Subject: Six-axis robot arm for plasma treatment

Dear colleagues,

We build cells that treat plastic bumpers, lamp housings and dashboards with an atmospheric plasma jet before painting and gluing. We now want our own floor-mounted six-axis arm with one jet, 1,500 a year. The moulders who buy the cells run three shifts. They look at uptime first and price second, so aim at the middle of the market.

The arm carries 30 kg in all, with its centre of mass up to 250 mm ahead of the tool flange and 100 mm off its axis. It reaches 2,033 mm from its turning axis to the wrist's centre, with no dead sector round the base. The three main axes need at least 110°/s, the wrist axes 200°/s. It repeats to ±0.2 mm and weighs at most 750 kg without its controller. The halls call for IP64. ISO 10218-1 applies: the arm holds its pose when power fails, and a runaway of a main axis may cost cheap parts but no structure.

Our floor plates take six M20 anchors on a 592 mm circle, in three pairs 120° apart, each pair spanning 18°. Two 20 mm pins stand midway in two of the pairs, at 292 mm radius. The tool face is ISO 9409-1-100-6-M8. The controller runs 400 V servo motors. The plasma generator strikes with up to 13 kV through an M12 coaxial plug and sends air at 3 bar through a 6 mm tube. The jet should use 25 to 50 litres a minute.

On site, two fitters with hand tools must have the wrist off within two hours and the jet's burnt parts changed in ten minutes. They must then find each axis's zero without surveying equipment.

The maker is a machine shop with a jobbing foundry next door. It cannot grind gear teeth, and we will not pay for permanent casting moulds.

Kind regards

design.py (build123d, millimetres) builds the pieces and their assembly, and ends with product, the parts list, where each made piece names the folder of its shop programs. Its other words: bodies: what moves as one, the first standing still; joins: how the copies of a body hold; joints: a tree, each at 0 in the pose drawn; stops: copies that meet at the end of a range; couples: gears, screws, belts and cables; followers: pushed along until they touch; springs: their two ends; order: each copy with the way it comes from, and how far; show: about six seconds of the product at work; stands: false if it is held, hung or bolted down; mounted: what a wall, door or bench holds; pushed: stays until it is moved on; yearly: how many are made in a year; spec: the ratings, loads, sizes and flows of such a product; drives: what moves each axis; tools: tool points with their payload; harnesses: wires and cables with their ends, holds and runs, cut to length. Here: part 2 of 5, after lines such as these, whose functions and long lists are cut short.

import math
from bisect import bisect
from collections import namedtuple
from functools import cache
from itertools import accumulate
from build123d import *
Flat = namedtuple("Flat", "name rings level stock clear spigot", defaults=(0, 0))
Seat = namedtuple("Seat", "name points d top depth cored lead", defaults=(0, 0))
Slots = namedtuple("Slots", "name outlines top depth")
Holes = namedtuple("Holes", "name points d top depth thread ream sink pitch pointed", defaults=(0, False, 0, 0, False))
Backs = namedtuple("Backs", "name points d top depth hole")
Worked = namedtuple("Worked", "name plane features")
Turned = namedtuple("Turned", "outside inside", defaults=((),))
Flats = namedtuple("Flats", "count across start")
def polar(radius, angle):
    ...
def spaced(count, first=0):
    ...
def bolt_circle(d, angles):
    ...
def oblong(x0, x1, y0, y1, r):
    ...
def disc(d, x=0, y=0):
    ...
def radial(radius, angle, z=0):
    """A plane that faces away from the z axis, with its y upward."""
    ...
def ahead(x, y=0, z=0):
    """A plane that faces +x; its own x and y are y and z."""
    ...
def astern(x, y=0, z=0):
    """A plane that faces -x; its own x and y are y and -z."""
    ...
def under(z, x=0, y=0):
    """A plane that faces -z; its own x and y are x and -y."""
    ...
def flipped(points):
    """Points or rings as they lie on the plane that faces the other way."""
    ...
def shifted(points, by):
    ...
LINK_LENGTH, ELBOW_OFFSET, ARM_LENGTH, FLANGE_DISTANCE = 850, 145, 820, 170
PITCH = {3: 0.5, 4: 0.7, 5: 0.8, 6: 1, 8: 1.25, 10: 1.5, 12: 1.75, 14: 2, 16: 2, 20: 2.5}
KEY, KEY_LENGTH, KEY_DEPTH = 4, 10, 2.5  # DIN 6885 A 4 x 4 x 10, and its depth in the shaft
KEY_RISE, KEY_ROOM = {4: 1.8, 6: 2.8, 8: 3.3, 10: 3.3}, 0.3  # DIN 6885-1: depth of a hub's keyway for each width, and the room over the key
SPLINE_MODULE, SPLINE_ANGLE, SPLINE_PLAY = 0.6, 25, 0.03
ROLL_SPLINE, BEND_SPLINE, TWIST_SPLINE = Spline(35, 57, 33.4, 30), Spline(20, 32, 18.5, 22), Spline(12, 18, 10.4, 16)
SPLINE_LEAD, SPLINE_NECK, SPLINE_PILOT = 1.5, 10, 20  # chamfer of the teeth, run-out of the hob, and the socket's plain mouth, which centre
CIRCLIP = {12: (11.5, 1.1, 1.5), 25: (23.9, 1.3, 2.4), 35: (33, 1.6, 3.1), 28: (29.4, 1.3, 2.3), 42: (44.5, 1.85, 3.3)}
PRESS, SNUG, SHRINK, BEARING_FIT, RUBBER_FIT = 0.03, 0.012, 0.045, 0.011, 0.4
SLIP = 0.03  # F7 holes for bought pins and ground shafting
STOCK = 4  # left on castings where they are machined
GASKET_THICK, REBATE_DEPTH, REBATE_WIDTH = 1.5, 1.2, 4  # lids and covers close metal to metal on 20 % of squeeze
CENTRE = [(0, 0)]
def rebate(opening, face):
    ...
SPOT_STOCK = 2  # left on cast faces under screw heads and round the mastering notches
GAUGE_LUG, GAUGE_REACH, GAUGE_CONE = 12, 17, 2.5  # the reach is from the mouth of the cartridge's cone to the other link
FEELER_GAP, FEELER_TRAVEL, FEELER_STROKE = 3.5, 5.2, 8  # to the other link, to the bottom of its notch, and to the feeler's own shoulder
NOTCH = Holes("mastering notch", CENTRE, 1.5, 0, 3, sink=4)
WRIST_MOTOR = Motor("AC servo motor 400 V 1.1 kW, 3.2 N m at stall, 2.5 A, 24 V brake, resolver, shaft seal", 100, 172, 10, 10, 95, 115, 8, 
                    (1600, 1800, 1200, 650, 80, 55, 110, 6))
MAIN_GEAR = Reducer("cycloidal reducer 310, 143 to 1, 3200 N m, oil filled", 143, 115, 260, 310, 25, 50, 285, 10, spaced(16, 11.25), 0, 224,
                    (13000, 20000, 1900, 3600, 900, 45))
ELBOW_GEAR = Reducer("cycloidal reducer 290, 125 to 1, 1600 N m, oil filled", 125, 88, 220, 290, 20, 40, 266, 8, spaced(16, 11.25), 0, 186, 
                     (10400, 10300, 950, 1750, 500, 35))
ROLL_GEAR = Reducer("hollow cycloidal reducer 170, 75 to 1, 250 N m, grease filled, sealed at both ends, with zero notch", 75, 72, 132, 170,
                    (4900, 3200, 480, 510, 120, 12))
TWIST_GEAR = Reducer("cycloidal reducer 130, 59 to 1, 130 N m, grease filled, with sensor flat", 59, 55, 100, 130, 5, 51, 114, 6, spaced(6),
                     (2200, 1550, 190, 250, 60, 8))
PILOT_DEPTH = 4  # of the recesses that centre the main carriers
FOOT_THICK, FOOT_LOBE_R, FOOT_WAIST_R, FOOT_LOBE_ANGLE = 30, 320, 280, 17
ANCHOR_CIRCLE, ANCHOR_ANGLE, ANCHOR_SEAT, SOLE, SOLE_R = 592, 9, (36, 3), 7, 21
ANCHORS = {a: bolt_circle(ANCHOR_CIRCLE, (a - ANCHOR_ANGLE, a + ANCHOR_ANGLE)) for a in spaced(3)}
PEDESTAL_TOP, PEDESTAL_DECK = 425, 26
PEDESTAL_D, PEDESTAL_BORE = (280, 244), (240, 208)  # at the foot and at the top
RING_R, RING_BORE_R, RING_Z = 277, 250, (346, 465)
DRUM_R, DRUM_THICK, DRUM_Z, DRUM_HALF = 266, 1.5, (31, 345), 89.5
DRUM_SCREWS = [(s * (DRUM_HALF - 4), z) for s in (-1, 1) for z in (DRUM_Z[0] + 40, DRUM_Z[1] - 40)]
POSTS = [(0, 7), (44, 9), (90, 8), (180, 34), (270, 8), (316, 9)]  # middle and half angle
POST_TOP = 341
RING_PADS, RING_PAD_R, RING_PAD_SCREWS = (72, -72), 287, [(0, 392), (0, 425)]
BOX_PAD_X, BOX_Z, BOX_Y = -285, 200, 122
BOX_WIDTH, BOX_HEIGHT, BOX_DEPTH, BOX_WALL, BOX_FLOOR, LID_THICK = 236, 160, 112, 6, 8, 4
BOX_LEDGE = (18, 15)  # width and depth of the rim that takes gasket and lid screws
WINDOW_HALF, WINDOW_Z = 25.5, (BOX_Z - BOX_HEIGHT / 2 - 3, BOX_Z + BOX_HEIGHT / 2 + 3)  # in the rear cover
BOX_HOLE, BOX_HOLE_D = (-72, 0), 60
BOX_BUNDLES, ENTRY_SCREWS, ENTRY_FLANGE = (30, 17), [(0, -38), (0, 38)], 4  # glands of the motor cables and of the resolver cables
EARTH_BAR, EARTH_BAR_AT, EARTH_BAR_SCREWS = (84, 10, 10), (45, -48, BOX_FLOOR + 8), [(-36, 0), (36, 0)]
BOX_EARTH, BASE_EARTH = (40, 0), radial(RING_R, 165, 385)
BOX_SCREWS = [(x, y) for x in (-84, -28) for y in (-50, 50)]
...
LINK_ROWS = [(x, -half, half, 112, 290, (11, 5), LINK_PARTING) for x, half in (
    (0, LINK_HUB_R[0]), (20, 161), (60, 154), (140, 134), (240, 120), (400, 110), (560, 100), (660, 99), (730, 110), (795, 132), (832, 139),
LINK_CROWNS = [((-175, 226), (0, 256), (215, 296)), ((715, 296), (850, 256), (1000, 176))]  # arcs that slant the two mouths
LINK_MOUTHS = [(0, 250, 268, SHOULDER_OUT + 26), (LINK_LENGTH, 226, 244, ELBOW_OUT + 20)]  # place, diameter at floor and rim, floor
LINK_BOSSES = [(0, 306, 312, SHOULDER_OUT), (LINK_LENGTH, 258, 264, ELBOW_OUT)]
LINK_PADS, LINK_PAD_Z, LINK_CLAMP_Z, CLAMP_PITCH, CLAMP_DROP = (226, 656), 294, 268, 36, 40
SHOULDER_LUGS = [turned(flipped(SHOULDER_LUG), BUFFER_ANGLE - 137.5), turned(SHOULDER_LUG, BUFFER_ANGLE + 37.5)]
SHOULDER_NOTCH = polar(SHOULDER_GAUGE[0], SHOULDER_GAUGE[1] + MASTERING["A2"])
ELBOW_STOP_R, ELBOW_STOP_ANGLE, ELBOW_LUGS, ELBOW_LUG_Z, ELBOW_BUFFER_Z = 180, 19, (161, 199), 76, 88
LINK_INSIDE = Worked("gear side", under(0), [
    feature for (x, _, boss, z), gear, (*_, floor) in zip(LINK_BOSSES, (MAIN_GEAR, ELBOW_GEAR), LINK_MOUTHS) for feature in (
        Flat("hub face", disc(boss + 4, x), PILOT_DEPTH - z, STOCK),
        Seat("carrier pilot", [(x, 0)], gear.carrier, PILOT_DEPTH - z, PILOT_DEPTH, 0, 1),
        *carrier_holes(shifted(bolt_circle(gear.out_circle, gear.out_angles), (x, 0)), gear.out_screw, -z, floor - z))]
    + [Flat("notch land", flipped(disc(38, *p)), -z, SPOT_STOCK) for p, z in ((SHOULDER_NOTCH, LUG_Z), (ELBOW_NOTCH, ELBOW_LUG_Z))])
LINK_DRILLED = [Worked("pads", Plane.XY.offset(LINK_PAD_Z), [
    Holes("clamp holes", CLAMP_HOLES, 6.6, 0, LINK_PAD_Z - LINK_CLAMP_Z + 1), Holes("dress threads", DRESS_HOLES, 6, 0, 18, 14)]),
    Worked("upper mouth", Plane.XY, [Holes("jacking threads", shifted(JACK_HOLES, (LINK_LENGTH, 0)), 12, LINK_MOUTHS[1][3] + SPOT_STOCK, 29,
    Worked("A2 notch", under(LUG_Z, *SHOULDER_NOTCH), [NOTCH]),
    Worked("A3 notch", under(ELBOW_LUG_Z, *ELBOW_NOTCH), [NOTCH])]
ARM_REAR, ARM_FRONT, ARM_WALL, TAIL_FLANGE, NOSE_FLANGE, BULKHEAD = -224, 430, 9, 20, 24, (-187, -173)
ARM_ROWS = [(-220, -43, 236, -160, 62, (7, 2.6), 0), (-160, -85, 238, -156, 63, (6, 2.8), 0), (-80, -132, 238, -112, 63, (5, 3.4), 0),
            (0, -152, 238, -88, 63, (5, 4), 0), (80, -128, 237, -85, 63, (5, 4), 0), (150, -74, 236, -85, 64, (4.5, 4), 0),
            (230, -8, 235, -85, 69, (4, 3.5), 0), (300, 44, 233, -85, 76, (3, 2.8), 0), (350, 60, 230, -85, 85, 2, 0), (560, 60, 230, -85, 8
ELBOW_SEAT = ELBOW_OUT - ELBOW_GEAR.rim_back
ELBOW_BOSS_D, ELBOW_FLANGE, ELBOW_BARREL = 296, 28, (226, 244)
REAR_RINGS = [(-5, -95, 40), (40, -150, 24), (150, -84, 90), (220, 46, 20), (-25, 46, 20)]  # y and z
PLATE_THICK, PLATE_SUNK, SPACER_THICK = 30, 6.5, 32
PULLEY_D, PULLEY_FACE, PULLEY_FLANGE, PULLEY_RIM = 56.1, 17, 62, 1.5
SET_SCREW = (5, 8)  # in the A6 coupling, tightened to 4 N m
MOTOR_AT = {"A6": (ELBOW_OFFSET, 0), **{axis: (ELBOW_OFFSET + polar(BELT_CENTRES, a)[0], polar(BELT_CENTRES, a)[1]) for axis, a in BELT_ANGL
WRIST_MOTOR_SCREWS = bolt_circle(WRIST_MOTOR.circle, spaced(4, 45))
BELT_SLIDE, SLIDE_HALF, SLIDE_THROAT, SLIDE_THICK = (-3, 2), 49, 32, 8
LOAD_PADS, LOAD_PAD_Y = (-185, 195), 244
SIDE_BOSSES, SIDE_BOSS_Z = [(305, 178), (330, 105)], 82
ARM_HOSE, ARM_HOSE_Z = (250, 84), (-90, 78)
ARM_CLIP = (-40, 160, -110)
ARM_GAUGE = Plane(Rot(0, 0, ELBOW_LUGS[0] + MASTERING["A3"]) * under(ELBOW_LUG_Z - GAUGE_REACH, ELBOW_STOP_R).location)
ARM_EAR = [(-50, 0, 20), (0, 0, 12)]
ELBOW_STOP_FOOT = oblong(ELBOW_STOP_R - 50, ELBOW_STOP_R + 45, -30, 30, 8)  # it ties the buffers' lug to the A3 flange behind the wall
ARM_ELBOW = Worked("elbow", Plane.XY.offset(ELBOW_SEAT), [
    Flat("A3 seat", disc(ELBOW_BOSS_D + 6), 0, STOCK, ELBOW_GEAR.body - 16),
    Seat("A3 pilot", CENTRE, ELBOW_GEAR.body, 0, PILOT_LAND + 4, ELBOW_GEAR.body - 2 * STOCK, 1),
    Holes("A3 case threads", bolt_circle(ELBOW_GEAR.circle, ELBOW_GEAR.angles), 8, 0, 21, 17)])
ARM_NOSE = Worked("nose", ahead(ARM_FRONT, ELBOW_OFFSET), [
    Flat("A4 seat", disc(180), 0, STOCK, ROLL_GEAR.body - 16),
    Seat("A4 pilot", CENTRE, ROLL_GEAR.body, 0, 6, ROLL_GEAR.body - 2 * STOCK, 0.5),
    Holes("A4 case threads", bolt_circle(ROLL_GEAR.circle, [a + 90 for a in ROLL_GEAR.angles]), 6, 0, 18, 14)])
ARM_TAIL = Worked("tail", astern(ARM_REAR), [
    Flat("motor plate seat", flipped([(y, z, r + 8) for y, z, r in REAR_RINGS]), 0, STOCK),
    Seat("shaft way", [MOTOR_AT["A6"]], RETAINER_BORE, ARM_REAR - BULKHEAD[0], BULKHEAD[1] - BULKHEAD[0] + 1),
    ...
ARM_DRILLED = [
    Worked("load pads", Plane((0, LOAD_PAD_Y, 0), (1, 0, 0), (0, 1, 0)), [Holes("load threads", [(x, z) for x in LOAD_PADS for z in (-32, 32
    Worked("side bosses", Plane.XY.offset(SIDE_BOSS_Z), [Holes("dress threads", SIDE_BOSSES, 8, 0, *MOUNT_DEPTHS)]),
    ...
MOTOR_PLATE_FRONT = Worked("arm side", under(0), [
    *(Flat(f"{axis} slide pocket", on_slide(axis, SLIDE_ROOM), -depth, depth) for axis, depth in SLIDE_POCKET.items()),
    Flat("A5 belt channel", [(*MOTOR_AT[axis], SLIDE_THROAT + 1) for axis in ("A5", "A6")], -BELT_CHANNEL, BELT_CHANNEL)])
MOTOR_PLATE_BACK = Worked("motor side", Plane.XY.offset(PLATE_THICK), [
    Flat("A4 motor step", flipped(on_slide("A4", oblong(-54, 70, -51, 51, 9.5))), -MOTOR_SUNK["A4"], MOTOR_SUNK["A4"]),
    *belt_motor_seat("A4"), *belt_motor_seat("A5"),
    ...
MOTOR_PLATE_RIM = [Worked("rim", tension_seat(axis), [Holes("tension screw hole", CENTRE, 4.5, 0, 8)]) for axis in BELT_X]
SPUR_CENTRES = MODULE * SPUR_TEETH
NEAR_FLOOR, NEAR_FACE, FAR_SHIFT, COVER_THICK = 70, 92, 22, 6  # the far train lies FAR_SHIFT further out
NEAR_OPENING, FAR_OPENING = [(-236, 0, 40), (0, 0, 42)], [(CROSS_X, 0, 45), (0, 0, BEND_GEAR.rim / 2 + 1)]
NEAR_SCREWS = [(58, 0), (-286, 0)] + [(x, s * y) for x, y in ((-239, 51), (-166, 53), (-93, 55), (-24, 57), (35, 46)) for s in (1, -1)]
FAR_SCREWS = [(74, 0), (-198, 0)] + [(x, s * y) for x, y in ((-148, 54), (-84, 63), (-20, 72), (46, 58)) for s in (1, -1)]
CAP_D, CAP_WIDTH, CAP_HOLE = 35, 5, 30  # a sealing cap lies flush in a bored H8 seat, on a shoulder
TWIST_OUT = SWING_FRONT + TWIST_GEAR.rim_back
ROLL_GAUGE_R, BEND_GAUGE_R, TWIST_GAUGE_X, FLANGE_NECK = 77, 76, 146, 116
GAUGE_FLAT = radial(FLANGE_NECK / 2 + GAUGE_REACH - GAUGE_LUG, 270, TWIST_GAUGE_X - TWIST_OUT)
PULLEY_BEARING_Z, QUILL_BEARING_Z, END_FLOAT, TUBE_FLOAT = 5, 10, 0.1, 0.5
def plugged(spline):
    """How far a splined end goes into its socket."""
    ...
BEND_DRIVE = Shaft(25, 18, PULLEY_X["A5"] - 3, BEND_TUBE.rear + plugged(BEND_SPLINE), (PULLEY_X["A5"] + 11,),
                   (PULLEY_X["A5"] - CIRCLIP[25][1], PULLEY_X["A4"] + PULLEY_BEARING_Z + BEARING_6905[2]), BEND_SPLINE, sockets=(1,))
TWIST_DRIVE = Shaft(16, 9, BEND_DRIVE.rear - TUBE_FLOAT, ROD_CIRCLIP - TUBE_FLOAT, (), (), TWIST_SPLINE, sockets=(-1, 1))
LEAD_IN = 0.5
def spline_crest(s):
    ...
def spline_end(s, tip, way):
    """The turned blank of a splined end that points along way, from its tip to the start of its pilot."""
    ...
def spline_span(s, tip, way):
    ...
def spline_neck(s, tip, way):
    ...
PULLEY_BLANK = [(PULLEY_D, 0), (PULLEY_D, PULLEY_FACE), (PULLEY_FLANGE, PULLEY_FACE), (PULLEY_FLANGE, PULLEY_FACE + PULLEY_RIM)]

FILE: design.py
# The A5 pulley's nose only spaces the bearing. It is bored clear of the tube, so that the fit does not stretch its thin wall over the keyway
PULLEY_NOSE_D, PULLEY_NOSE_BORE, PULLEY_NOSE_Z = 30.5, 25.5, (PULLEY_FACE + PULLEY_RIM, 25)
BEND_PULLEY = Turned([*PULLEY_BLANK, *((PULLEY_NOSE_D, z) for z in PULLEY_NOSE_Z)],
                     [*((BEND_DRIVE.d - SHRINK, z) for z in (0, PULLEY_FACE)), *((PULLEY_NOSE_BORE, z) for z in PULLEY_NOSE_Z)])
# The coupling slides on to the A6 motor's keyed shaft by hand, is locked by its set screw, and unplugs from the tube; its z runs from the spline's tip toward the motor
COUPLING_X, COUPLING_END = TWIST_DRIVE.rear + plugged(TWIST_SPLINE), (TWIST_SPLINE, 0, -1)
COUPLING_HUB, COUPLING_FLOOR, COUPLING_LENGTH, COUPLING_BORE = plugged(TWIST_SPLINE) + TUBE_FLOAT, 40, 68, WRIST_MOTOR.shaft + SLIP
COUPLING = Turned([*spline_end(*COUPLING_END), (TWIST_SPLINE.d, COUPLING_HUB), (33, COUPLING_HUB), (34, COUPLING_HUB + 0.5), (34, COUPLING_LENGTH - 0.5), (33, COUPLING_LENGTH)],
                  [(0, COUPLING_FLOOR), (COUPLING_BORE, COUPLING_FLOOR), (COUPLING_BORE, COUPLING_LENGTH - 0.5), (WRIST_MOTOR.shaft + 1, COUPLING_LENGTH)])
COUPLING_KEYWAY, COUPLING_SCREW = (WRIST_MOTOR.shaft, COUPLING_FLOOR + 4, COUPLING_LENGTH, WRIST_MOTOR.key), radial(WRIST_MOTOR.shaft / 2, 90, 58)
COUPLING_DRILLED = [Worked("hub", COUPLING_SCREW, [Holes("set screw thread", CENTRE, SET_SCREW[0], 8, 12, 10)]),
                    Worked("hub", radial(WRIST_MOTOR.shaft / 2, 0, COUPLING_KEYWAY[1]), [Holes("run-out of the keyway", CENTRE, 7, 8, 10)])]

# ---------------------------------------------------------------- gauge cartridge: z from its seat, away from the other link
GAUGE_END, GAUGE_FLOOR, GAUGE_TOP = -10.5, 1, 17
GAUGE_THREAD = (8, PITCH[8], GAUGE_END, -GAUGE_CONE)
GAUGE = Turned([(6.6, GAUGE_END), (8, GAUGE_END + 0.7), (8, -GAUGE_CONE), (14, 3 - GAUGE_CONE), (14, 9), (12, 9), (12, GAUGE_TOP - 1), (10, GAUGE_TOP)],
               [(3.1, GAUGE_END), (3.1, GAUGE_FLOOR), (7.5, GAUGE_FLOOR), (7.5, GAUGE_TOP)])
FEELER_SPRING = {"wire": 0.5, "outer": 7, "active_coils": 6, "free_length": 19, "fitted_length": 14}
FEELER_TIP, FEELER_HEAD, FEELER_SHOULDER = FEELER_GAP - GAUGE_REACH, GAUGE_FLOOR + FEELER_SPRING["fitted_length"], GAUGE_FLOOR + FEELER_STROKE
FEELER = Turned([(0.6, FEELER_TIP), (3, FEELER_TIP + 1.2), (3, FEELER_SHOULDER), (5.5, FEELER_SHOULDER), (5.5, FEELER_HEAD), (7.3, FEELER_HEAD), (7.3, GAUGE_TOP)])
FEELER_CLIP = (2.3, 6, 0.6)  # DIN 6799
FEELER_GROOVE = (3, FEELER_CLIP[0], GAUGE_THREAD[2] - FEELER_CLIP[2], 0.8)  # from and to which diameter, start, width

# ---------------------------------------------------------------- tool flange, ISO 9409-1-100-6-M8: z from the A6 carrier
FLANGE_THICK = FLANGE_DISTANCE - TWIST_OUT
TOOL_SCREWS, TOOL_PIN = bolt_circle(100, spaced(6, 30)), [(50, 0)]
TOOL_FLANGE = Turned([(FLANGE_NECK, -3), (FLANGE_NECK, 16), (125, 18), (125, FLANGE_THICK - 1), (123, FLANGE_THICK)],
                     [(85, -3), (TWIST_GEAR.carrier, -2.5), (TWIST_GEAR.carrier, 0), (30, 0), (30, 14), (63, 14), (63, FLANGE_THICK - 0.5), (64, FLANGE_THICK)])
FLANGE_FACE = Worked("tool face", Plane.XY.offset(FLANGE_THICK), [
    Holes("carrier holes", bolt_circle(TWIST_GEAR.out_circle, TWIST_GEAR.out_angles), 6.6, 14 - FLANGE_THICK, 15),
    Holes("tool threads", TOOL_SCREWS, 8, 0, 19, 15),
    Holes("pin hole", TOOL_PIN, 8, 0, 9, ream=True)])
FLANGE_NOTCH = Worked("A6 notch", GAUGE_FLAT.offset(GAUGE_LUG - GAUGE_REACH), [NOTCH])

# ---------------------------------------------------------------- plasma nozzle: z from the tool flange
HOLDER_PLATE, PORT_Z, HOLDER_D, HOLDER_BORE = 8, 21, 84, 52
CASING_THREAD, TIP_THREAD = (56, 1.5, 34, 46), (40, 1.5, 202, 214)  # diameter, pitch, from, to
HOLDER = Turned([(62, -5), (62.96, -4.5), (62.96, 0), (116, 0), (116, HOLDER_PLATE), (HOLDER_D, HOLDER_PLATE), (HOLDER_D, 42), (76, 46)],
                [(0, 4), (HOLDER_BORE, 4), (HOLDER_BORE, 30), (56, 30), (56, 46)])
CERAMIC, CERAMIC_Z = (34, 48, 150), 32
CASING = Turned([(54, 34), (56, 35), (56, 46), (62, 46), (62, 214)], [(49, 34), (48.2, 34.5), *((d, CERAMIC_Z + CERAMIC[2]) for d in (48.2, 36)), (36, 198), (40, 198), (40, 214)])
# The arc strikes at about 11 kV over the 3.2 mm between the electrode's head and the tip's funnel. The vortex carries its root to the mouth.
# Tip and electrode screw off as wearing parts, the tip on anti-seize paste. Elsewhere live metal is 9 mm of air, or 18 mm along an insulator, from earth.
CASING_FLATS, TIP_FLATS, ELECTRODE_FLATS = Flats(2, 55, 202), Flats(2, 50, 214), Flats(6, 14, 208)  # for two spanners and a socket
TIP = Turned([(38, 202), (40, 203), (40, 214), (62, 214), (62, 216), (16, 238), (11, 244), (9, 268)], [(34, 202), (10, 236), (10, 237), (6, 237.7), (6, 263), (4, 263.4), (4, 268)])
ELECTRODE = Turned([(33.8, 156), (33.8, 164), (16, 164), (16, 218), (11, 223), (3, 226)])
# The stem sits in a reamed bore of the insulator. An insulating cross pin, shut in by the ceramic tube, holds it lengthwise and against the electrode's 3 N m.
STEM_D, STEM_SEAT, STEM_CONTACT, STEM_THREAD = 12, 30, (6, 14), (8, PITCH[8], 156, 168)
STEM = Turned([(5, STEM_CONTACT[1]), (STEM_CONTACT[0], STEM_CONTACT[1] + 0.5), (STEM_CONTACT[0], STEM_SEAT), (STEM_D - 1, STEM_SEAT), (STEM_D, STEM_SEAT + 0.5), (STEM_D, 156), (8, 156), (8, 167), (6, 168)])
STEM_PIN, STEM_PIN_AXIS = (5, 33), radial(0, 330, 41)
STEM_DRILLED = Worked("side", STEM_PIN_AXIS, [Holes("cross pin hole", CENTRE, STEM_PIN[0], STEM_D / 2, STEM_D + 2, ream=True)])
INSULATOR_DOWEL, INSULATOR_DOWEL_AT, INSULATOR_FRONT = (5, 16), [(0, 19)], 50  # it lines the insulator's ways up with the holder's ports
# The O-ring lies at the cold end, on the insulator; it presses that on the holder's floor and the ceramic tube on the casing's shoulder
NOZZLE_SEAL, NOZZLE_SEAL_Z = (43, 2.5), CERAMIC_Z - 1
INSULATOR = Turned([(HOLDER_BORE - 2, 4), (HOLDER_BORE - 0.08, 5), (HOLDER_BORE - 0.08, 30), (43, 30), (43, 31.5), (33.8, 31.5), (33.8, INSULATOR_FRONT)])
SWIRL_R, SWIRL_TILT, SWIRL_D, SWIRL_Z = 12.5, 30, 1.5, 160
SWIRL_HOLES = [Worked("swirl", Plane(Rot(0, 0, a) * Pos(SWIRL_R, 0, SWIRL_Z) * Rot(SWIRL_TILT, 0, 0) * Pos(0, 0, 6)), [Holes("swirl hole", CENTRE, SWIRL_D, 0, 13)]) for a in spaced(6)]
ELECTRODE_DRILLED = [*SWIRL_HOLES, Worked("back", under(STEM_THREAD[2]), [Holes("stem thread", CENTRE, 8, 0, 18, 15)])]
AIR_ANGLE, POWER_ANGLE, EARTH_ANGLE, PORT_FLAT, ORIFICE = 240, 300, 180, 1.5, 1.1  # the orifice passes 38 litres a minute at 3 bar, and leaves the chamber near room pressure
AIR_PORT, POWER_PORT, NOZZLE_EARTH = (radial(HOLDER_D / 2 - PORT_FLAT, a, PORT_Z) for a in (AIR_ANGLE, POWER_ANGLE, EARTH_ANGLE))
AIR_SEAL, POWER_SEAL = (6.2, 10, 1), (12.2, 16, 1.5)  # DIN 7603
HOLDER_DRILLED = [
    Worked("plate", under(0), [Holes("screw holes", TOOL_SCREWS, 9, 0, HOLDER_PLATE + 1), Holes("pin hole", TOOL_PIN, 8.1, 0, HOLDER_PLATE + 1),
                               Holes("dowel hole", flipped(INSULATOR_DOWEL_AT), INSULATOR_DOWEL[0], 5, 11, ream=True)]),
    Worked("air port", AIR_PORT, [Seat("spot face", CENTRE, 16, PORT_FLAT, PORT_FLAT), Holes("air port", CENTRE, 6, 0, 9, 7, pointed=True), Holes("orifice", CENTRE, ORIFICE, -9, 6.5)]),
    Worked("power port", POWER_PORT, [Seat("spot face", CENTRE, 18, PORT_FLAT, PORT_FLAT), Holes("power port", CENTRE, 12, 0, 21, 18)]),
    Worked("earth point", NOZZLE_EARTH, [Seat("spot face", CENTRE, 16, PORT_FLAT, PORT_FLAT), Holes("earth thread", CENTRE, 5, 0, 12.2, 11)])]
INSULATOR_DRILLED = [
    Worked("front", Plane.XY.offset(INSULATOR_FRONT), [
        Holes("stem seat", CENTRE, STEM_D + SLIP, 0, INSULATOR_FRONT - STEM_SEAT + 0.5, ream=True, sink=STEM_D + 1, pointed=True),
        Holes("contact way", CENTRE, 6.8, 0, 37), Holes("air way", [polar(SWIRL_R, AIR_ANGLE)], 4, 0, 30, pointed=True)]),
    Worked("side", STEM_PIN_AXIS, [Holes("cross pin hole", CENTRE, STEM_PIN[0], 17, 36, ream=True)]),
    Worked("back", under(INSULATOR.outside[0][1]), [Holes("dowel hole", flipped(INSULATOR_DOWEL_AT), INSULATOR_DOWEL[0] + 0.1, 0, 8, sink=6, pointed=True)]),
    Worked("air side", radial(HOLDER_BORE / 2, AIR_ANGLE, PORT_Z), [Holes("air way", CENTRE, 5, 1, 16, pointed=True)]),
    Worked("power side", radial(HOLDER_BORE / 2, POWER_ANGLE, PORT_Z), [Holes("socket way", CENTRE, 9.4, 1, 24, pointed=True)])]

# ---------------------------------------------------------------- sockets and board in the boxes
POWER_SOCKET_AT, POWER_CUTOUT, POWER_SCREWS = (32, 0), (112, 36), [(x, y) for x in (-65, 65) for y in (-16, 16)]  # size 24 B bulkhead housing
DATA_SOCKET_AT, DATA_CUTOUT, DATA_SCREWS = (-78, -24), 20, [(x, y) for x in (-12, 12) for y in (-12, 12)]
BOARD_AT, BOARD_SIZE, BOARD_THICK, STANDOFF = (26, 0), (140, 110), 1.6, 8
BOARD_HOLES = [(x, y) for x in (-64, 0, 64) for y in (-49, 49)]
RESOLVER_PLUGS, DATA_PLUG = [(-54, 40 - 16 * k) for k in range(6)], (60, -24)


# ================================================================ features
def section(x, y0, y1, z0, z1, n, mid, slope):
    """The outline across X at x; both halves lean in from mid by slope, the draft."""
    y, half, edges = (y0 + y1) / 2, (y1 - y0) / 2, []
    for high, power in zip((z1 - mid, z0 - mid), n):
        lean = min(slope * abs(high), 0.6 * half)
        turns = [k * math.pi / 400 for k in range(401)]
        rise = [abs(math.sin(t)) ** (2 / power) if 0 < k < 400 else 0 for k, t in enumerate(turns)]
        fine = [Vector(x, y + (half - lean * r) * math.copysign(abs(math.cos(t)) ** (2 / power), math.cos(t)), mid + high * r) for t, r in zip(turns, rise)]
        run = [0, *accumulate((b - a).length for a, b in zip(fine, fine[1:]))]
        spots = [(bisect(run, s := run[-1] * k / 16) - 1, s) for k in range(1, 16)]
        points = [fine[0], *(fine[i] + (fine[i + 1] - fine[i]) * ((s - run[i]) / (run[i + 1] - run[i])) for i, s in spots), fine[-1]]
        ways = [Vector(0, -lean, way * high).normalized() * (run[-1] / 16) for way in (1, -1)]
        edges.append(Edge.make_spline(points, ways, parameters=list(range(17)), scale=False))
    return Wire(edges)


def even(rows):
    """Rows at even steps, on curves that pass through the given ones and never overshoot them."""
    flat = [(*r[:5], *(r[5] if isinstance(r[5], tuple) else (r[5], r[5])), r[6]) for r in rows]
    steps = [math.hypot(b[0] - a[0], max(abs(v - u) for u, v in zip(a[1:5], b[1:5]))) for a, b in zip(flat, flat[1:])]
    rates = [[(v - u) / h for u, v in zip(a, b)] for a, b, h in zip(flat, flat[1:], steps)]
    slopes = [rates[0], *([2 * p * q / (p + q) if p * q > 0 else 0 for p, q in zip(a, b)] for a, b in zip(rates, rates[1:])), rates[-1]]
    out, count = [], min(max(round(sum(steps) / 35), 10), 40)
    for i in range(count):
        s, k = i * sum(steps) / (count - 1), 0
        while k < len(steps) - 1 and s > steps[k]:
            s, k = s - steps[k], k + 1
        t, h = s / steps[k], steps[k]
        r = [(1 + 2 * t) * (1 - t) ** 2 * a + t * (1 - t) ** 2 * h * p + t * t * (3 - 2 * t) * b + t * t * (t - 1) * h * q for a, b, p, q in zip(flat[k], flat[k + 1], slopes[k], slopes[k + 1])]
        out.append((*r[:5], (r[5], r[6]), r[7]))
    return out


def lofted(rows, wall=0, draft=1.5):
    """A smooth solid along X through the rows; with a wall, the room inside it."""
    near = [(rows[max(k - 1, 0)], rows[min(k + 1, len(rows) - 1)]) for k in range(len(rows))]
    rows = [(r[0], *(r[i] + wall * math.hypot(1, (b[i] - a[i]) / (b[0] - a[0])) * (1 if i % 2 else -1) for i in range(1, 5)), *r[5:]) for r, (a, b) in zip(rows, near)]
    return Solid.make_loft([section(*r, math.tan(math.radians(draft))) for r in even(rows)])


def tangents(rings):
    """The straight runs of the band round the rings, each from one ring to the next."""
    runs = []
    for (x0, y0, r0), (x1, y1, r1) in zip(rings, rings[1:] + rings[:1]):
        a = math.atan2(y1 - y0, x1 - x0) - math.acos((r0 - r1) / math.hypot(x1 - x0, y1 - y0))
        runs.append(((x0 + r0 * math.cos(a), y0 + r0 * math.sin(a)), (x1 + r1 * math.cos(a), y1 + r1 * math.sin(a))))
    return runs


def band(rings):
    if len(rings) == 1:
        return Face(Wire.make_circle(rings[0][2], Plane((*rings[0][:2], 0))))
    runs = tangents(rings)
    return Face(Wire([edge for (a, b), (c, _) in zip(runs, runs[1:] + runs[:1]) for edge in (Edge.make_line(a, b), Edge.make_tangent_arc(b, Vector(b) - Vector(a), c))]))


def pad(rings, z0, z1, plane=Plane.XY, mode=Mode.ADD, draft=0, blend=0):
    """Extrudes an outline from z0 to z1 of the plane; with draft it narrows toward z1, and blend rounds its root."""
    start = plane.offset(z0) * band(rings)
    if draft:
        less = abs(z1 - z0) * math.tan(math.radians(draft))
        loft([start, plane.offset(z1) * band([(x, y, r - less) for x, y, r in rings])], ruled=True, mode=mode)
    else:
        extrude(start, z1 - z0, dir=plane.z_dir, mode=mode)
    if blend:
        fillet(edges(Select.NEW), blend)


def spun(outside, inside=(), plane=Plane.XY):
    """The solid of a turned profile about the plane's z."""
    points = list(outside) + (list(inside)[::-1] or [(0, outside[-1][1])])
    if not inside or inside[0][0] == 0:
        points.append((0, outside[0][1]))
    return plane * Solid.revolve(Face(Wire.make_polygon([(d / 2, 0, z) for d, z in points])), 360, Axis.Z)


def turn(outside, inside=(), plane=Plane.XY, mode=Mode.ADD):
    add(spun(outside, inside, plane), mode=mode)


def ring(bore, d, z0, z1, mode=Mode.ADD):
    turn([(d, z0), (d, z1)], [(bore, z0), (bore, z1)] if bore else (), mode=mode)


def drill(points, d, z0, z1, plane=Plane.XY):
    add([plane.location * Pos(p) * spun([(d, z0), (d, z1)]) for p in points], mode=Mode.SUBTRACT)


def drill_size(f):
    return round(f.d - (f.pitch or PITCH[f.d]) + 0.01, 1) if f.thread else round(f.d) - (0.2 if f.d <= 13 else 0.5) if f.ream else f.d


def hole_profile(f):
    floor, mouth = f.top - f.depth, f.d + 2 * f.lead if isinstance(f, Seat) else f.sink or f.d
    profile = [(f.d, floor)]
    if isinstance(f, Holes):
        core, end = drill_size(f), f.top - (f.thread or f.depth)
        profile = [(0.2, floor - 0.3 * core)] * f.pointed + [(core, floor), (core, end), (f.d, end)]
    return list(dict.fromkeys([*profile, (f.d, f.top - (mouth - f.d) / 2), (mouth, f.top)]))


def machine(*sides):
    """Cuts the flats, seats, slots and holes of each worked side. Threads are plain, at the major diameter."""
    for side in sides:
        for f in side.features:
            if isinstance(f, Flat) and f.spigot:
                turn([(2 * f.rings[0][2], f.level), (2 * f.rings[0][2], f.level + f.stock)], [(f.spigot, f.level), (f.spigot, f.level + f.stock)], side.plane, Mode.SUBTRACT)
            elif isinstance(f, Flat):
                pad(f.rings, f.level, f.level + f.stock + 1, side.plane, Mode.SUBTRACT)
            elif isinstance(f, Slots):
                extrude([side.plane.offset(f.top) * band(rings) for rings in f.outlines], -f.depth, dir=side.plane.z_dir, mode=Mode.SUBTRACT)
            elif isinstance(f, Backs):
                drill(f.points, f.d, f.top - f.depth, f.top, side.plane)
            else:
                add([side.plane.location * Pos(p) * spun(hole_profile(f)) for p in f.points], mode=Mode.SUBTRACT)


def sector(r0, r1, z0, z1, start, angle, mode=Mode.ADD):
    face = Face(Wire.make_polygon([(*polar(r, start), z) for r, z in ((r0, z0), (r1, z0), (r1, z1), (r0, z1))]))
    revolve(face, Axis.Z, angle, mode=mode)


def arc_slot(radius, start, end, width, z0, z1, mode=Mode.ADD):
    with BuildSketch(Plane.XY.offset(z0)) as slot:
        SlotArc(Edge.make_three_point_arc(*(polar(radius, a) for a in (start, (start + end) / 2, end))), width)
    extrude(slot.sketch, z1 - z0, dir=(0, 0, 1), mode=mode)


def track_corners(r0, r1, half, beyond, inset=0):
    """Of a piece of track about +x, anticlockwise from its outer arc."""
    return [polar(r, s * (half + math.degrees(math.asin((beyond - inset) / r)))) for r, s in ((r1 - inset, -1), (r1 - inset, 1), (r0 + inset, 1), (r0 + inset, -1))]


def track(sizes, inset=0):
    a, b, c, d = track_corners(*sizes, inset)
    face = Face(Wire([Edge.make_three_point_arc(a, (sizes[1] - inset, 0), b), Edge.make_line(b, c), Edge.make_three_point_arc(c, (sizes[0] + inset, 0), d), Edge.make_line(d, a)]))
    return face.fillet_2d(6, face.vertices()) if sizes[3] > 0 else face


def circlip_groove(size, start):
    return size, CIRCLIP[size][0], start, CIRCLIP[size][1]


def groove(d, floor, start, width):
    ring(*sorted((floor, d + math.copysign(1, d - floor))), start, start + width, Mode.SUBTRACT)


def key_rings(z):
    return [(0, z - (KEY_LENGTH - KEY) / 2, KEY / 2), (0, z + (KEY_LENGTH - KEY) / 2, KEY / 2)]


def key_seats(d, places):
    for z in places:
        pad(key_rings(z), -KEY_DEPTH, 1, radial(d / 2, 0), Mode.SUBTRACT)


def keyway(bore, z0, z1, width=KEY):
    with Locations((0, 0, z0)):
        Box(bore / 2 + KEY_RISE[width], width, z1 - z0, align=(Align.MIN, Align.CENTER, Align.MIN), mode=Mode.SUBTRACT)


def spline_teeth(s, radii, play=0):
    """For each tooth, the points of its two involute flanks at three radii, anticlockwise; a tooth points along +x."""
    pressure, pitch_r = math.radians(SPLINE_ANGLE), SPLINE_MODULE * s.teeth / 2
    thick = SPLINE_MODULE * (math.pi / 2 + 2 * spline_shift(s) * math.tan(pressure)) - play

    def half_tooth(r):
        roll = math.acos(min(pitch_r * math.cos(pressure) / r, 1))
        return math.degrees(thick / (2 * pitch_r) + math.tan(pressure) - pressure - math.tan(roll) + roll)

    return [[polar(r, a - side * half_tooth(r)) for r in radii[::side]] for a in spaced(s.teeth) for side in (1, -1)]


def spline_shift(s):
    return (spline_crest(s) / SPLINE_MODULE - s.teeth - 2) / 2


def hub_flanks(s):
    return spline_teeth(s, (s.minor / 2 - 0.05, (s.minor + s.d) / 4, s.d / 2))


def spline_section(flanks):
    return Wire([edge for flank, following in zip(flanks, flanks[1:] + flanks[:1]) for edge in (Edge.make_three_point_arc(*flank), Edge.make_line(flank[-1], following[0]))])

def spline_gaps(s, tip, way):
    flanks = spline_teeth(s, [s.d / 2 - k * SPLINE_MODULE for k in (2.2, 0.8, 0)], SPLINE_PLAY)
    gaps = Pos(0, 0, spline_span(s, tip, way)[0]) * Face(Wire.make_circle(s.d / 2 + 1), [spline_section(flanks)])
    extrude(gaps, s.length, dir=(0, 0, 1), mode=Mode.SUBTRACT)
    groove(*spline_neck(s, tip, way))


def spline_bore(s, z0, z1):
    extrude(Pos(0, 0, z0) * Face(spline_section(hub_flanks(s))), z1 - z0, dir=(0, 0, 1), mode=Mode.SUBTRACT)


def spanner_flats(f, end):
    for a in spaced(f.count, 90):
        pad(oblong(f.across / 2, f.across / 2 + 10, -f.across / 2, f.across / 2, 1), f.start, end, Plane(Rot(0, 0, a)), Mode.SUBTRACT)


def hexagon(across, z0, z1, mode=Mode.ADD):
    extrude(Face(Wire.make_polygon([(*polar(across / math.sqrt(3), a), z0) for a in spaced(6)])), z1 - z0, dir=(0, 0, 1), mode=mode)


# ================================================================ base
def cast_groove():
    """The trailing stop's groove with its machining stock and draft."""
    return Solid.make_loft([(STOP_RIM.offset(z) * track(STOP_GROOVE, inset)).outer_wire() for z, inset in ((0, STOCK - 1), (STOCK - STOP_DEPTH, STOCK + 0.5))], True)


@cache
def base_casting():
    with BuildPart() as casting:
        with BuildSketch(Plane.XY.offset(FOOT_THICK)):  # foot with three lobes
            with BuildLine():
                for a in spaced(3):
                    ThreePointArc(*(polar(FOOT_LOBE_R, a + b) for b in (-FOOT_LOBE_ANGLE, 0, FOOT_LOBE_ANGLE)))
                    ThreePointArc(polar(FOOT_LOBE_R, a + FOOT_LOBE_ANGLE), polar(FOOT_WAIST_R, a + 60), polar(FOOT_LOBE_R, a + 120 - FOOT_LOBE_ANGLE))
            make_face()
        extrude(amount=SOLE - FOOT_THICK, taper=2)
        for holes in ANCHORS.values():  # soles
            pad([(*p, SOLE_R) for p in holes], SOLE, -STOCK, draft=5)
        turn([(PEDESTAL_D[0] + 20, FOOT_THICK), (PEDESTAL_D[0], FOOT_THICK + 12), (PEDESTAL_D[1], PEDESTAL_TOP + PILOT_DEPTH + STOCK)])
        with BuildPart():  # stop ring, and the posts that carry it between windows
            turn([(2 * DRUM_R, FOOT_THICK), (2 * DRUM_R, RING_Z[0]), (2 * RING_R, RING_Z[0] + 3), (2 * RING_R, RING_Z[1])], [(2 * RING_BORE_R, z) for z in (FOOT_THICK, RING_Z[1])])
            for (a, half), (b, next_half) in zip(POSTS, POSTS[1:] + POSTS[:1]):
                with BuildSketch(Plane.XZ.rotated((0, 0, a + half))):
                    Polygon((RING_BORE_R - 1, 0), (DRUM_R + 1, 0), (DRUM_R + 1, POST_TOP + 1), (RING_BORE_R - 1, POST_TOP), align=None)
                revolve(axis=Axis.Z, revolution_arc=(b - next_half - a - half) % 360, mode=Mode.SUBTRACT)
        for a in RING_PADS:
            extrude(radial(RING_PAD_R - 15, a) * band(oblong(-17.5, 17.5, 358, 456, 8)), 15, taper=2)
        pad(disc(34), -12, 0, RING_BOSS)
        with BuildSketch(Plane.XZ.rotated((0, 0, 180 - STOP_BOSS_HALF))):  # boss round the groove of the trailing stop
            Polygon((DRUM_R, STOP_BOSS_Z[0]), (STOP_BOSS_R, STOP_BOSS_Z[1]), (STOP_BOSS_R, RING_Z[1]), (DRUM_R, RING_Z[1]), align=None)
        revolve(axis=Axis.Z, revolution_arc=2 * STOP_BOSS_HALF)
        add(cast_groove(), mode=Mode.SUBTRACT)
        lug = [(*polar(SWIVEL_GAUGE[0] + 3, a), 12) for a in (SWIVEL_GAUGE[1], 183 - STOP_BOSS_HALF)]
        pad(lug, BASE_GAUGE.origin.Z, BASE_GAUGE.origin.Z + GAUGE_LUG, draft=3)  # gauge lug
        with BuildSketch(Plane.XY.offset(BOX_Z - BOX_HEIGHT / 2)):  # pad for the two boxes
            with Locations((BOX_PAD_X - STOCK, 0)):
                Rectangle(60, 220, align=(Align.MIN, Align.CENTER))
            Circle(DRUM_R - 4, mode=Mode.SUBTRACT)
        extrude(amount=BOX_HEIGHT)
        drill([(s * (BOX_Y + BOX_HOLE[0]), 0) for s in (1, -1)], BOX_HOLE_D, -70, STOCK, BASE_REAR.plane)
        deck = PEDESTAL_TOP - PEDESTAL_DECK - SPOT_STOCK
        turn([(PEDESTAL_BORE[0], -STOCK), (PEDESTAL_BORE[1], deck - 4), (PEDESTAL_BORE[1] - 8, deck), (100, deck), (98, RING_Z[1])], mode=Mode.SUBTRACT)
    return casting.part


def make_base_frame():
    with BuildPart() as frame:
        add(base_casting())
        machine(*BASE_SOLES, BASE_TOP, BASE_REAR, *BASE_DRILLED)
        extrude(STOP_RIM * track(STOP_GROOVE), STOP_DEPTH, dir=(0, 0, -1), mode=Mode.SUBTRACT)
    return frame.part


def make_front_drum_cover():
    with BuildPart() as cover:
        sector(DRUM_R, DRUM_R + DRUM_THICK, *DRUM_Z, -DRUM_HALF, 2 * DRUM_HALF)
        for a, z in DRUM_SCREWS:
            drill(CENTRE, 7, -1, 3, radial(DRUM_R, a, z))
    return cover.part


def make_rear_drum_cover():
    with BuildPart() as cover:
        add(make_front_drum_cover())
        sector(DRUM_R - 1, DRUM_R + 3, *WINDOW_Z, -WINDOW_HALF, 2 * WINDOW_HALF, Mode.SUBTRACT)
    return cover.part


def make_trailing_stop():
    with BuildPart() as stop:
        extrude(track(STOP_SLIDER), STOP_HEIGHT, dir=(0, 0, 1))
    return stop.part


def make_stop_pin():
    return turned_piece(STOP_PIN_PROFILE)


BOX_RINGS = oblong(-BOX_WIDTH / 2, BOX_WIDTH / 2, -BOX_HEIGHT / 2, BOX_HEIGHT / 2, 10)
BOX_ROOM, BOX_OPENING = (oblong(wall - BOX_WIDTH / 2, BOX_WIDTH / 2 - wall, wall - BOX_HEIGHT / 2, BOX_HEIGHT / 2 - wall, 10) for wall in (BOX_WALL, BOX_LEDGE[0]))
BOX_RIM = Worked("rim", Plane.XY.offset(BOX_DEPTH), [
    Flat("lid face", [(x, y, r + 16) for x, y, r in BOX_RINGS], 0, STOCK), rebate(BOX_OPENING, 0), Holes("lid threads", LID_SCREWS, 5, 0, 12, 10)])
BOX_BACK = Worked("back", under(0), [
    Flat("back", [(x, y, r + 16) for x, y, r in BOX_RINGS], 0, STOCK),
    Seat("cable way", [BOX_HOLE], BOX_HOLE_D, 0, BOX_FLOOR + 1), Holes("screw holes", BOX_SCREWS, 6.6, 0, BOX_FLOOR + 1),
    Holes("gland threads", shifted(ENTRY_SCREWS, BOX_HOLE), 5, 0, BOX_FLOOR + 5, BOX_FLOOR + 2),
    Holes("earth thread", [BOX_EARTH], 6, 0, BOX_FLOOR + 5, BOX_FLOOR + 2)])
BOX_RIB = Worked("rib", Plane(EARTH_BAR_AT), [Holes("earth bar threads", EARTH_BAR_SCREWS, 4, 0, 10, 8)])


def box_casting():
    with BuildPart() as box:
        pad(BOX_RINGS, BOX_DEPTH + STOCK, -STOCK, draft=1.2)
        with BuildPart(mode=Mode.SUBTRACT):
            pad(BOX_ROOM, BOX_DEPTH - BOX_LEDGE[1], BOX_FLOOR, draft=1.6)
            fillet(edges().group_by(Axis.Z)[0] + edges().group_by(Axis.Z)[-1], 3)
            pad(BOX_OPENING, BOX_DEPTH - BOX_LEDGE[1], BOX_DEPTH + STOCK)
        pad([(*p, 7) for p in EARTH_BAR_SCREWS], BOX_FLOOR - EARTH_BAR_AT[2], 0, BOX_RIB.plane, draft=5)
    return box.part


def make_junction_box():
    with BuildPart() as box:
        add(box_casting())
        machine(BOX_RIM, BOX_BACK, BOX_RIB)
    return box.part


def round_holes(points, d):
    return [disc(d, *p) for p in points]


POWER_LID_CUTS = [shifted(oblong(-POWER_CUTOUT[0] / 2, POWER_CUTOUT[0] / 2, -POWER_CUTOUT[1] / 2, POWER_CUTOUT[1] / 2, 3), POWER_SOCKET_AT), *round_holes(LID_SCREWS, 5.5)]
POWER_LID_DRILLED = Worked("outside", Plane.XY.offset(LID_THICK), [Holes("socket threads", shifted(POWER_SCREWS, POWER_SOCKET_AT), 4, 0, 8, 6)])
DATA_LID_CUTS = [disc(DATA_CUTOUT, *DATA_SOCKET_AT), *round_holes(LID_SCREWS, 5.5)]
DATA_LID_DRILLED = Worked("outside", Plane.XY.offset(LID_THICK), [Holes("socket and standoff threads", shifted(DATA_SCREWS, DATA_SOCKET_AT) + shifted(BOARD_HOLES, BOARD_AT), 3, 0, 7, 5)])
CAP_SEAT = Worked("outside", Plane.XY.offset(COVER_THICK), [Seat("cap seat", [(-SPUR_CENTRES, 0)], CAP_D, 0, CAP_WIDTH, CAP_HOLE, 0.5)])
NEAR_COVER_CUTS = [disc(CAP_HOLE, -SPUR_CENTRES), *round_holes(NEAR_SCREWS, 5.5)]
FAR_COVER_CUTS = [disc(CAP_HOLE, -SPUR_CENTRES), *round_holes(FAR_SCREWS, 5.5)]


def cut_plate(rings, thick, cuts, *sides):
    with BuildPart() as plate:
        pad(rings, 0, thick)
        extrude([band(cut) for cut in cuts], thick, dir=(0, 0, 1), mode=Mode.SUBTRACT)
        machine(*sides)
    return plate.part


def gasket_outline(opening):
    """It leaves room in the rebate for the rubber to spread."""
    return [(x, y, r + REBATE_WIDTH - 0.3) for x, y, r in opening]


def make_lid_gasket():
    return cut_plate(gasket_outline(BOX_OPENING), GASKET_THICK, [BOX_OPENING])


def make_long_gasket():
    return cut_plate(gasket_outline(NEAR_OPENING), GASKET_THICK, [NEAR_OPENING])


def make_short_gasket():
    return cut_plate(gasket_outline(FAR_OPENING), GASKET_THICK, [FAR_OPENING])


def make_power_lid():
    return cut_plate(BOX_RINGS, LID_THICK, POWER_LID_CUTS, POWER_LID_DRILLED)


def make_data_lid():
    return cut_plate(BOX_RINGS, LID_THICK, DATA_LID_CUTS, DATA_LID_DRILLED)


def make_resolver_board():
    with BuildPart() as board:
        Box(*BOARD_SIZE, BOARD_THICK, align=(Align.CENTER, Align.CENTER, Align.MIN))
        drill(BOARD_HOLES, 3.2, 0, BOARD_THICK)
    return board.part


# ================================================================ column
@cache
def column_outside():
    with BuildPart() as column:
        add(lofted(COLUMN_ROWS))
        split(bisect_by=Plane.XY.offset(PLATE_Z[1] - 6))
        collar = Solid.extrude(Pos(0, 0, COLUMN_FLOOR) * band([(x, y, r + WELL_COLLAR) for x, y, r in MOTOR_WELL]), (0, 0, 480))
        add(collar.split(WELL_RIM, Keep.TOP), mode=Mode.SUBTRACT)
        add(collar.split(WELL_RIM, Keep.BOTTOM))
        turn(HUB_ROOM, plane=SHOULDER, mode=Mode.SUBTRACT)
        turn(BARREL, plane=SHOULDER)
        with BuildSketch(Plane(SHOULDER.location * Rot(0, 0, BUFFER_ANGLE) * Plane.XZ.location)):
            Polygon(*STOP_PAD, align=None)
        extrude(amount=STOP_BLOCK[1] / 2 + 5, both=True)
        with BuildPart():
            pad(PLATE_RINGS, *PLATE_Z)
            fillet(edges().group_by(Axis.Z)[-1], 5)
        pad(STOP_PIN_BOSS, *STOP_PIN_BOSS_Z, draft=3)
        pad(NOTCH_LAND, PLATE_Z[0], PLATE_Z[0] - SPOT_STOCK, draft=10)
        pad(disc(326), PLATE_Z[0], COLUMN_SEAT_Z - STOCK, draft=3)
        for x in LIFT_PADS:
            pad([(x, z, 27) for z in LIFT_PAD_Z], 112, -LIFT_PAD_Y, Plane.XZ, draft=6, blend=6)
        pad(disc(76, *COLUMN_HOSE), -COLUMN_HOSE_Y[1], -COLUMN_HOSE_Y[0], Plane.XZ)
        foot = LUG_Z - GAUGE_REACH - SHOULDER_SEAT + 2  # the gauge lug, on a post beside the reducer's rim
        pad(oblong(-50, 11, -GAUGE_POST[1], -12, 6), foot, foot + 26, COLUMN_GAUGE)
        pad(oblong(-GAUGE_POST[0], 11, -GAUGE_POST[1], -12, 6), 0, foot, COLUMN_GAUGE)
        pad(oblong(-GAUGE_POST[0], 11, -GAUGE_POST[1], 11, 6), -GAUGE_LUG, 0, COLUMN_GAUGE)
    return column.part


@cache
def column_room():
    cored = MAIN_GEAR.body - 2 * STOCK
    with BuildPart() as room:
        add(lofted(COLUMN_ROWS[1:-1], COLUMN_WALL))
        split(bisect_by=Plane.XY.offset(COLUMN_FLOOR))
        pad(disc(316), -200, 200, SHOULDER, Mode.SUBTRACT)  # the barrel's wall
        turn([(d + 2 * COLUMN_WALL, z - 12) for d, z in HUB_ROOM], plane=SHOULDER, mode=Mode.SUBTRACT)
        for x in LIFT_PADS:
            pad([(x, z, 22) for z in LIFT_PAD_Z], 126, 200, Plane.XZ, Mode.SUBTRACT)
        pad(STOP_PIN_BOSS[:1], *STOP_PIN_BOSS_Z, mode=Mode.SUBTRACT, draft=3)  # the boss closes all round the stop pin
        pad(MOTOR_WELL, COLUMN_FLOOR, 960)
        turn([(cored, COLUMN_SEAT_Z - STOCK), (cored, COLUMN_SEAT_Z + PILOT_LAND), (BARREL_BORE, COLUMN_SEAT_Z + PILOT_LAND + 4), (BARREL_BORE, COLUMN_FLOOR + 32)])
        turn([(BARREL_BORE + 6, -170), (BARREL_BORE, SHOULDER_SEAT - PILOT_LAND - 4), (cored, SHOULDER_SEAT - PILOT_LAND), (cored + 1, SHOULDER_SEAT + STOCK)], plane=SHOULDER)
        pad(disc(GLAND_HOLE, *COLUMN_HOSE), -COLUMN_HOSE_Y[1] - 10, -COLUMN_HOSE_Y[0] + 10, Plane.XZ)
        arc_slot(LOOP_R + 10, *LOOP_SLOT, 62, PLATE_Z[0], PLATE_Z[1])
    return room.part


@cache
def column_casting():
    return column_outside() - column_room()


def make_column():
    with BuildPart() as column:
        add(column_casting())
        machine(STOP_PIN_HOLE, COLUMN_UNDERSIDE, COLUMN_SHOULDER, *COLUMN_DRILLED)
    return column.part


STOP_BLOCK_TOP = Worked("top", Plane.XY.offset(STOP_BLOCK[2]), [
    Seat("counterbores", STOP_BLOCK_SCREWS, 20, 0, STOP_BLOCK_SUNK), Holes("screw holes", STOP_BLOCK_SCREWS, 13, -STOP_BLOCK_SUNK, STOP_BLOCK[2] - STOP_BLOCK_SUNK + 0.5)])
SHOULDER_BUFFERS = [radial(STOP_BLOCK[1] / 2, a, BUFFER_Z) for a in (90, 270)]
STOP_BLOCK_DRILLED = [*(Worked("side", plane, [Holes("buffer thread", CENTRE, SHOULDER_BUFFER[2], 0, 22, 18)]) for plane in SHOULDER_BUFFERS),
                      Worked("foot", under(0), [Holes("dowel hole", CENTRE, STOP_DOWEL[0] + SLIP, 0, STOP_DOWEL[1] / 2 + 2, ream=True)])]


def make_stop_block():
    with BuildPart() as block:
        Box(*STOP_BLOCK, align=(Align.CENTER, Align.CENTER, Align.MIN))
        machine(STOP_BLOCK_TOP, *STOP_BLOCK_DRILLED)
    return block.part


BRACKET_SEATS = [Plane.XZ.offset(BRACKET_THICK).shift_origin((x, -BRACKET_THICK, z)) for x, z in BRACKET_HOLES]
BRACKET_DRILLED = [Worked("gland seat", seat, [GLAND_THREADS]) for seat in BRACKET_SEATS]


def make_hose_bracket():
    t = BRACKET_THICK
    with BuildPart() as bracket:
        with BuildSketch(Plane.YZ.offset(BRACKET_R[0])) as angle:
            Polygon((-BRACKET_FOOT, 0), (0, 0), (0, BRACKET_HEIGHT), (-t, BRACKET_HEIGHT), (-t, t), (-BRACKET_FOOT, t), align=None)
            fillet(angle.vertices().sort_by_distance((0, 0, 0))[0], 2 * t)
            fillet(angle.vertices().sort_by_distance((-t, t, 0))[0], t)
        extrude(amount=BRACKET_R[1] - BRACKET_R[0])
        drill(BRACKET_SCREWS, 6.6, 0, t)
        drill(BRACKET_HOLES, GLAND_HOLE, 0, t, Plane.XZ)
        machine(*BRACKET_DRILLED)
    return bracket.part


# ================================================================ link arm
@cache
def link_outside():
    with BuildPart() as link:
        beam = add(lofted(LINK_ROWS, draft=2))
        for end, x, keep in zip(beam.faces().filter_by(Axis.X).sort_by(Axis.X), (0, LINK_LENGTH), (Keep.BOTTOM, Keep.TOP)):  # the hubs' round ends
            revolve(end.split(Plane.XZ, keep), Axis((x, 0, 0), (0, 0, 1)), 180)
        for a, b, c in LINK_CROWNS:
            with BuildSketch(Plane.XZ):
                with BuildLine():
                    ThreePointArc(a, b, c)
                    Polyline(c, (c[0], 320), (a[0], 320), a)
                make_face()
            extrude(amount=200, both=True, mode=Mode.SUBTRACT)
        for x, face, root, z in LINK_BOSSES:
            turn([(face, z - PILOT_DEPTH - STOCK), (root, LINK_PARTING - 2)], plane=Plane((x, 0, 0)))
        for x in LINK_PADS:
            pad(oblong(x - 21, x + 21, -38, 38, 9), LINK_PAD_Z - 12, LINK_PAD_Z, draft=10, blend=3)
        pad(disc(30, *SHOULDER_NOTCH), 122, LUG_Z - SPOT_STOCK, draft=4)
        for lug in SHOULDER_LUGS:  # lugs that meet the buffers
            pad(lug, LINK_PARTING, LUG_Z, draft=2)
        for a in ELBOW_LUGS:
            pad(shifted(disc(38, *polar(ELBOW_STOP_R, a)), (LINK_LENGTH, 0)), 124, ELBOW_LUG_Z - SPOT_STOCK * (a == ELBOW_LUGS[0]), draft=3)
    return link.part


@cache
def link_room():
    with BuildPart() as room:
        add(lofted(LINK_ROWS[2:-2], LINK_WALL, 2))
        with BuildSketch(Plane.XZ):  # the roof follows the slant of the mouths
            Polygon((0, 240), (215, 280), (715, 280), (850, 238), (850, 320), (0, 320), align=None)
        extrude(amount=200, both=True, mode=Mode.SUBTRACT)
        for x, floor_d, rim_d, floor in LINK_MOUTHS:
            turn([(floor_d - 16, floor + SPOT_STOCK), (floor_d, floor + 10), (rim_d, 300)], plane=Plane((x, 0, 0)))
        x, floor_d, _, floor = LINK_MOUTHS[1]  # the seat of the A3 carrier screws runs on into the tube
        turn([(floor_d - 30, floor - 10), (floor_d - 50, floor + SPOT_STOCK)], plane=Plane((x, 0, 0)), mode=Mode.SUBTRACT)
        for x in LINK_PADS:  # seats of the hose clamps
            pad(oblong(x - 22, x + 22, -40, 40, 9), 285, LINK_CLAMP_Z, mode=Mode.SUBTRACT, draft=10)
    return room.part


@cache
def link_casting():
    return link_outside() - link_room()


def make_link_arm():
    with BuildPart() as link:
        add(link_casting())
        machine(LINK_INSIDE, *LINK_DRILLED)
    return link.part


# ================================================================ arm
@cache
def arm_outside():
    with BuildPart() as arm:
        add(lofted(ARM_ROWS))
        split(bisect_by=astern(ARM_FRONT + STOCK))
        pad(REAR_RINGS, -STOCK, TAIL_FLANGE, ahead(ARM_REAR))
        turn([(ELBOW_BOSS_D, 2), (ELBOW_BOSS_D - 4, ELBOW_SEAT + STOCK)])
        for x in LOAD_PADS:
            pad(oblong(x - 14, x + 14, -52, 52, 8), -LOAD_PAD_Y, -195, Plane.XZ, blend=4)
        for x, y in SIDE_BOSSES:
            pad(disc(30, x, y), 58, SIDE_BOSS_Z, draft=10, blend=3)
        for z in ARM_HOSE_Z:
            pad(disc(82, *ARM_HOSE), math.copysign(50, z), z, draft=6, blend=4)
        pad(oblong(ELBOW_STOP_R - 22, ELBOW_STOP_R + 22, -17, 17, 5), 50, ELBOW_BUFFER_Z + 16, Plane(Rot(0, 0, ELBOW_STOP_ANGLE)), blend=3)
        pad(disc(36, *ARM_CLIP[:2]), -76, ARM_CLIP[2], draft=8, blend=4)
        pad(ARM_EAR, 0, -GAUGE_LUG, ARM_GAUGE, draft=2)
    return arm.part

@cache
def arm_room():
    cored = ELBOW_GEAR.body - 2 * STOCK
    with BuildPart() as room:
        add(lofted([(ARM_REAR + TAIL_FLANGE, *ARM_ROWS[0][1:]), *ARM_ROWS[1:]], ARM_WALL))
        split(bisect_by=astern(ARM_FRONT - NOSE_FLANGE))
        pad([(0, 0, ELBOW_BARREL[1] / 2), (-60, -150, 20), (60, -150, 20)], -200, 200, mode=Mode.SUBTRACT)  # barrel round the A3 drive
        pad(disc(ELBOW_BOSS_D - 8), ELBOW_SEAT - ELBOW_FLANGE, 200, mode=Mode.SUBTRACT)
        pad(turned(ELBOW_STOP_FOOT, ELBOW_STOP_ANGLE), ELBOW_SEAT, ELBOW_SEAT - ELBOW_FLANGE, mode=Mode.SUBTRACT, draft=3)
        pad(oblong(ELBOW_OFFSET - 36, ELBOW_OFFSET + 36, -220, 120, 5), *BULKHEAD, ahead(0), Mode.SUBTRACT)  # bridge for the shafts' rear bearing
        for x in LOAD_PADS:
            pad(oblong(x - 12, x + 12, -48, 48, 8), -LOAD_PAD_Y, 22 - LOAD_PAD_Y, Plane.XZ, Mode.SUBTRACT)
        drill(SIDE_BOSSES, 22, SIDE_BOSS_Z - 22, SIDE_BOSS_Z)
        pad([(*MOTOR_AT[axis], r) for axis, r in (("A5", 36), ("A4", 36), ("A6", 47))], -STOCK, BULKHEAD[0] - ARM_REAR - 6, ahead(ARM_REAR))  # belt window
        pad(disc(ROLL_GEAR.body - 2 * STOCK), -NOSE_FLANGE - 5, STOCK, ARM_NOSE.plane)
        turn([(ELBOW_BARREL[0] + 2, -160), (ELBOW_BARREL[0], ELBOW_SEAT - PILOT_LAND - 4), (cored, ELBOW_SEAT - PILOT_LAND), (cored, ELBOW_SEAT + STOCK)])
        pad(disc(GLAND_HOLE, *ARM_HOSE), *ARM_HOSE_Z)
    return room.part


@cache
def arm_casting():
    return arm_outside() - arm_room()


def make_arm_housing():
    with BuildPart() as arm:
        add(arm_casting())
        machine(ARM_ELBOW, ARM_NOSE, ARM_TAIL, *ARM_DRILLED)
    return arm.part


def make_motor_plate():
    with BuildPart() as plate:
        pad(flipped(REAR_RINGS), 0, PLATE_THICK)
        machine(MOTOR_PLATE_FRONT, MOTOR_PLATE_BACK, *MOTOR_PLATE_RIM)
    return plate.part


SLIDE_LEG = [(SLIDE_HALF - 10, SLIDE_HALF - 10, 10), (10 - SLIDE_HALF, SLIDE_HALF - 10, 10), (3 - SLIDE_HALF, SLIDE_THROAT + 3, 3)]
SLIDE_RINGS = [*SLIDE_LEG, (0, 0, -SLIDE_THROAT), *flipped(SLIDE_LEG)]
SLIDE_DRILLED = [Worked("face", Plane.XY.offset(SLIDE_THICK), [Holes("motor threads", WRIST_MOTOR_SCREWS, 8, 0, SLIDE_THICK + 5, SLIDE_THICK + 3)]),
                 Worked("edge", ahead(SLIDE_HALF, 0, SLIDE_THICK / 2), [Holes("tension thread", CENTRE, 4, 0, 21, 19)])]


def make_motor_slide():
    with BuildPart() as slide:
        pad(SLIDE_RINGS, 0, SLIDE_THICK)
        machine(*SLIDE_DRILLED)
    return slide.part


SPACER_RINGS = oblong(-WRIST_MOTOR.side / 2, WRIST_MOTOR.side / 2, -WRIST_MOTOR.side / 2, WRIST_MOTOR.side / 2, 8)
SPACER_BACK = Worked("motor side", Plane.XY.offset(SPACER_THICK), [
    Seat("coupling room", CENTRE, 60, 0, SPACER_THICK + 3.5), Seat("motor pilot", CENTRE, WRIST_MOTOR.pilot, 0, 4, 60, 0.5),
    Holes("screw holes", WRIST_MOTOR_SCREWS, 9, 0, SPACER_THICK + 1)])
SPACER_FRONT = Worked("plate side", under(0), [Flat("seat", disc(150), 0, 3, spigot=WRIST_MOTOR.pilot - 0.04)])


def make_motor_spacer():
    with BuildPart() as spacer:
        pad(SPACER_RINGS, -3, SPACER_THICK)
        machine(SPACER_BACK, SPACER_FRONT)
    return spacer.part


def shaft_tip(s, way):
    return s.front if way > 0 else s.rear


def male_end(s):
    return s.spline, shaft_tip(s, s.male), s.male


def socket_bore(s, way):
    """The plain mouth, and the hole for the broach with its chip room."""
    return Worked("socket", Plane.XY.offset(s.front) if way > 0 else under(s.rear), [
        Holes("pilot bore", CENTRE, s.spline.d + SLIP, 0, SPLINE_PILOT, ream=True, sink=s.spline.d + 2, pointed=True),
        Holes("spline bore", CENTRE, s.spline.minor, 0, plugged(s.spline) + 10, pointed=True)])


def socket_span(s, way):
    return sorted(shaft_tip(s, way) - way * z for z in (SPLINE_PILOT, plugged(s.spline) + 2))


def long_profile(s):
    ends = {way: [(s.d - 2 * LEAD_IN, shaft_tip(s, way)), (s.d, shaft_tip(s, way) - way * LEAD_IN)] for way in (-1, 1)}
    if s.male:
        ends[s.male] = spline_end(*male_end(s))
        if s.d > s.spline.d:  # a shoulder with a lead-in for the seal
            shoulder = shaft_tip(s, s.male) - s.male * (plugged(s.spline) + 2)
            ends[s.male] += [(s.spline.d, shoulder), (s.d - 2, shoulder), (s.d, shoulder - 3 * s.male)]
    return Turned(ends[-1] + ends[1][::-1], [(s.bore, s.rear), (s.bore, s.front)] if s.bore else ())
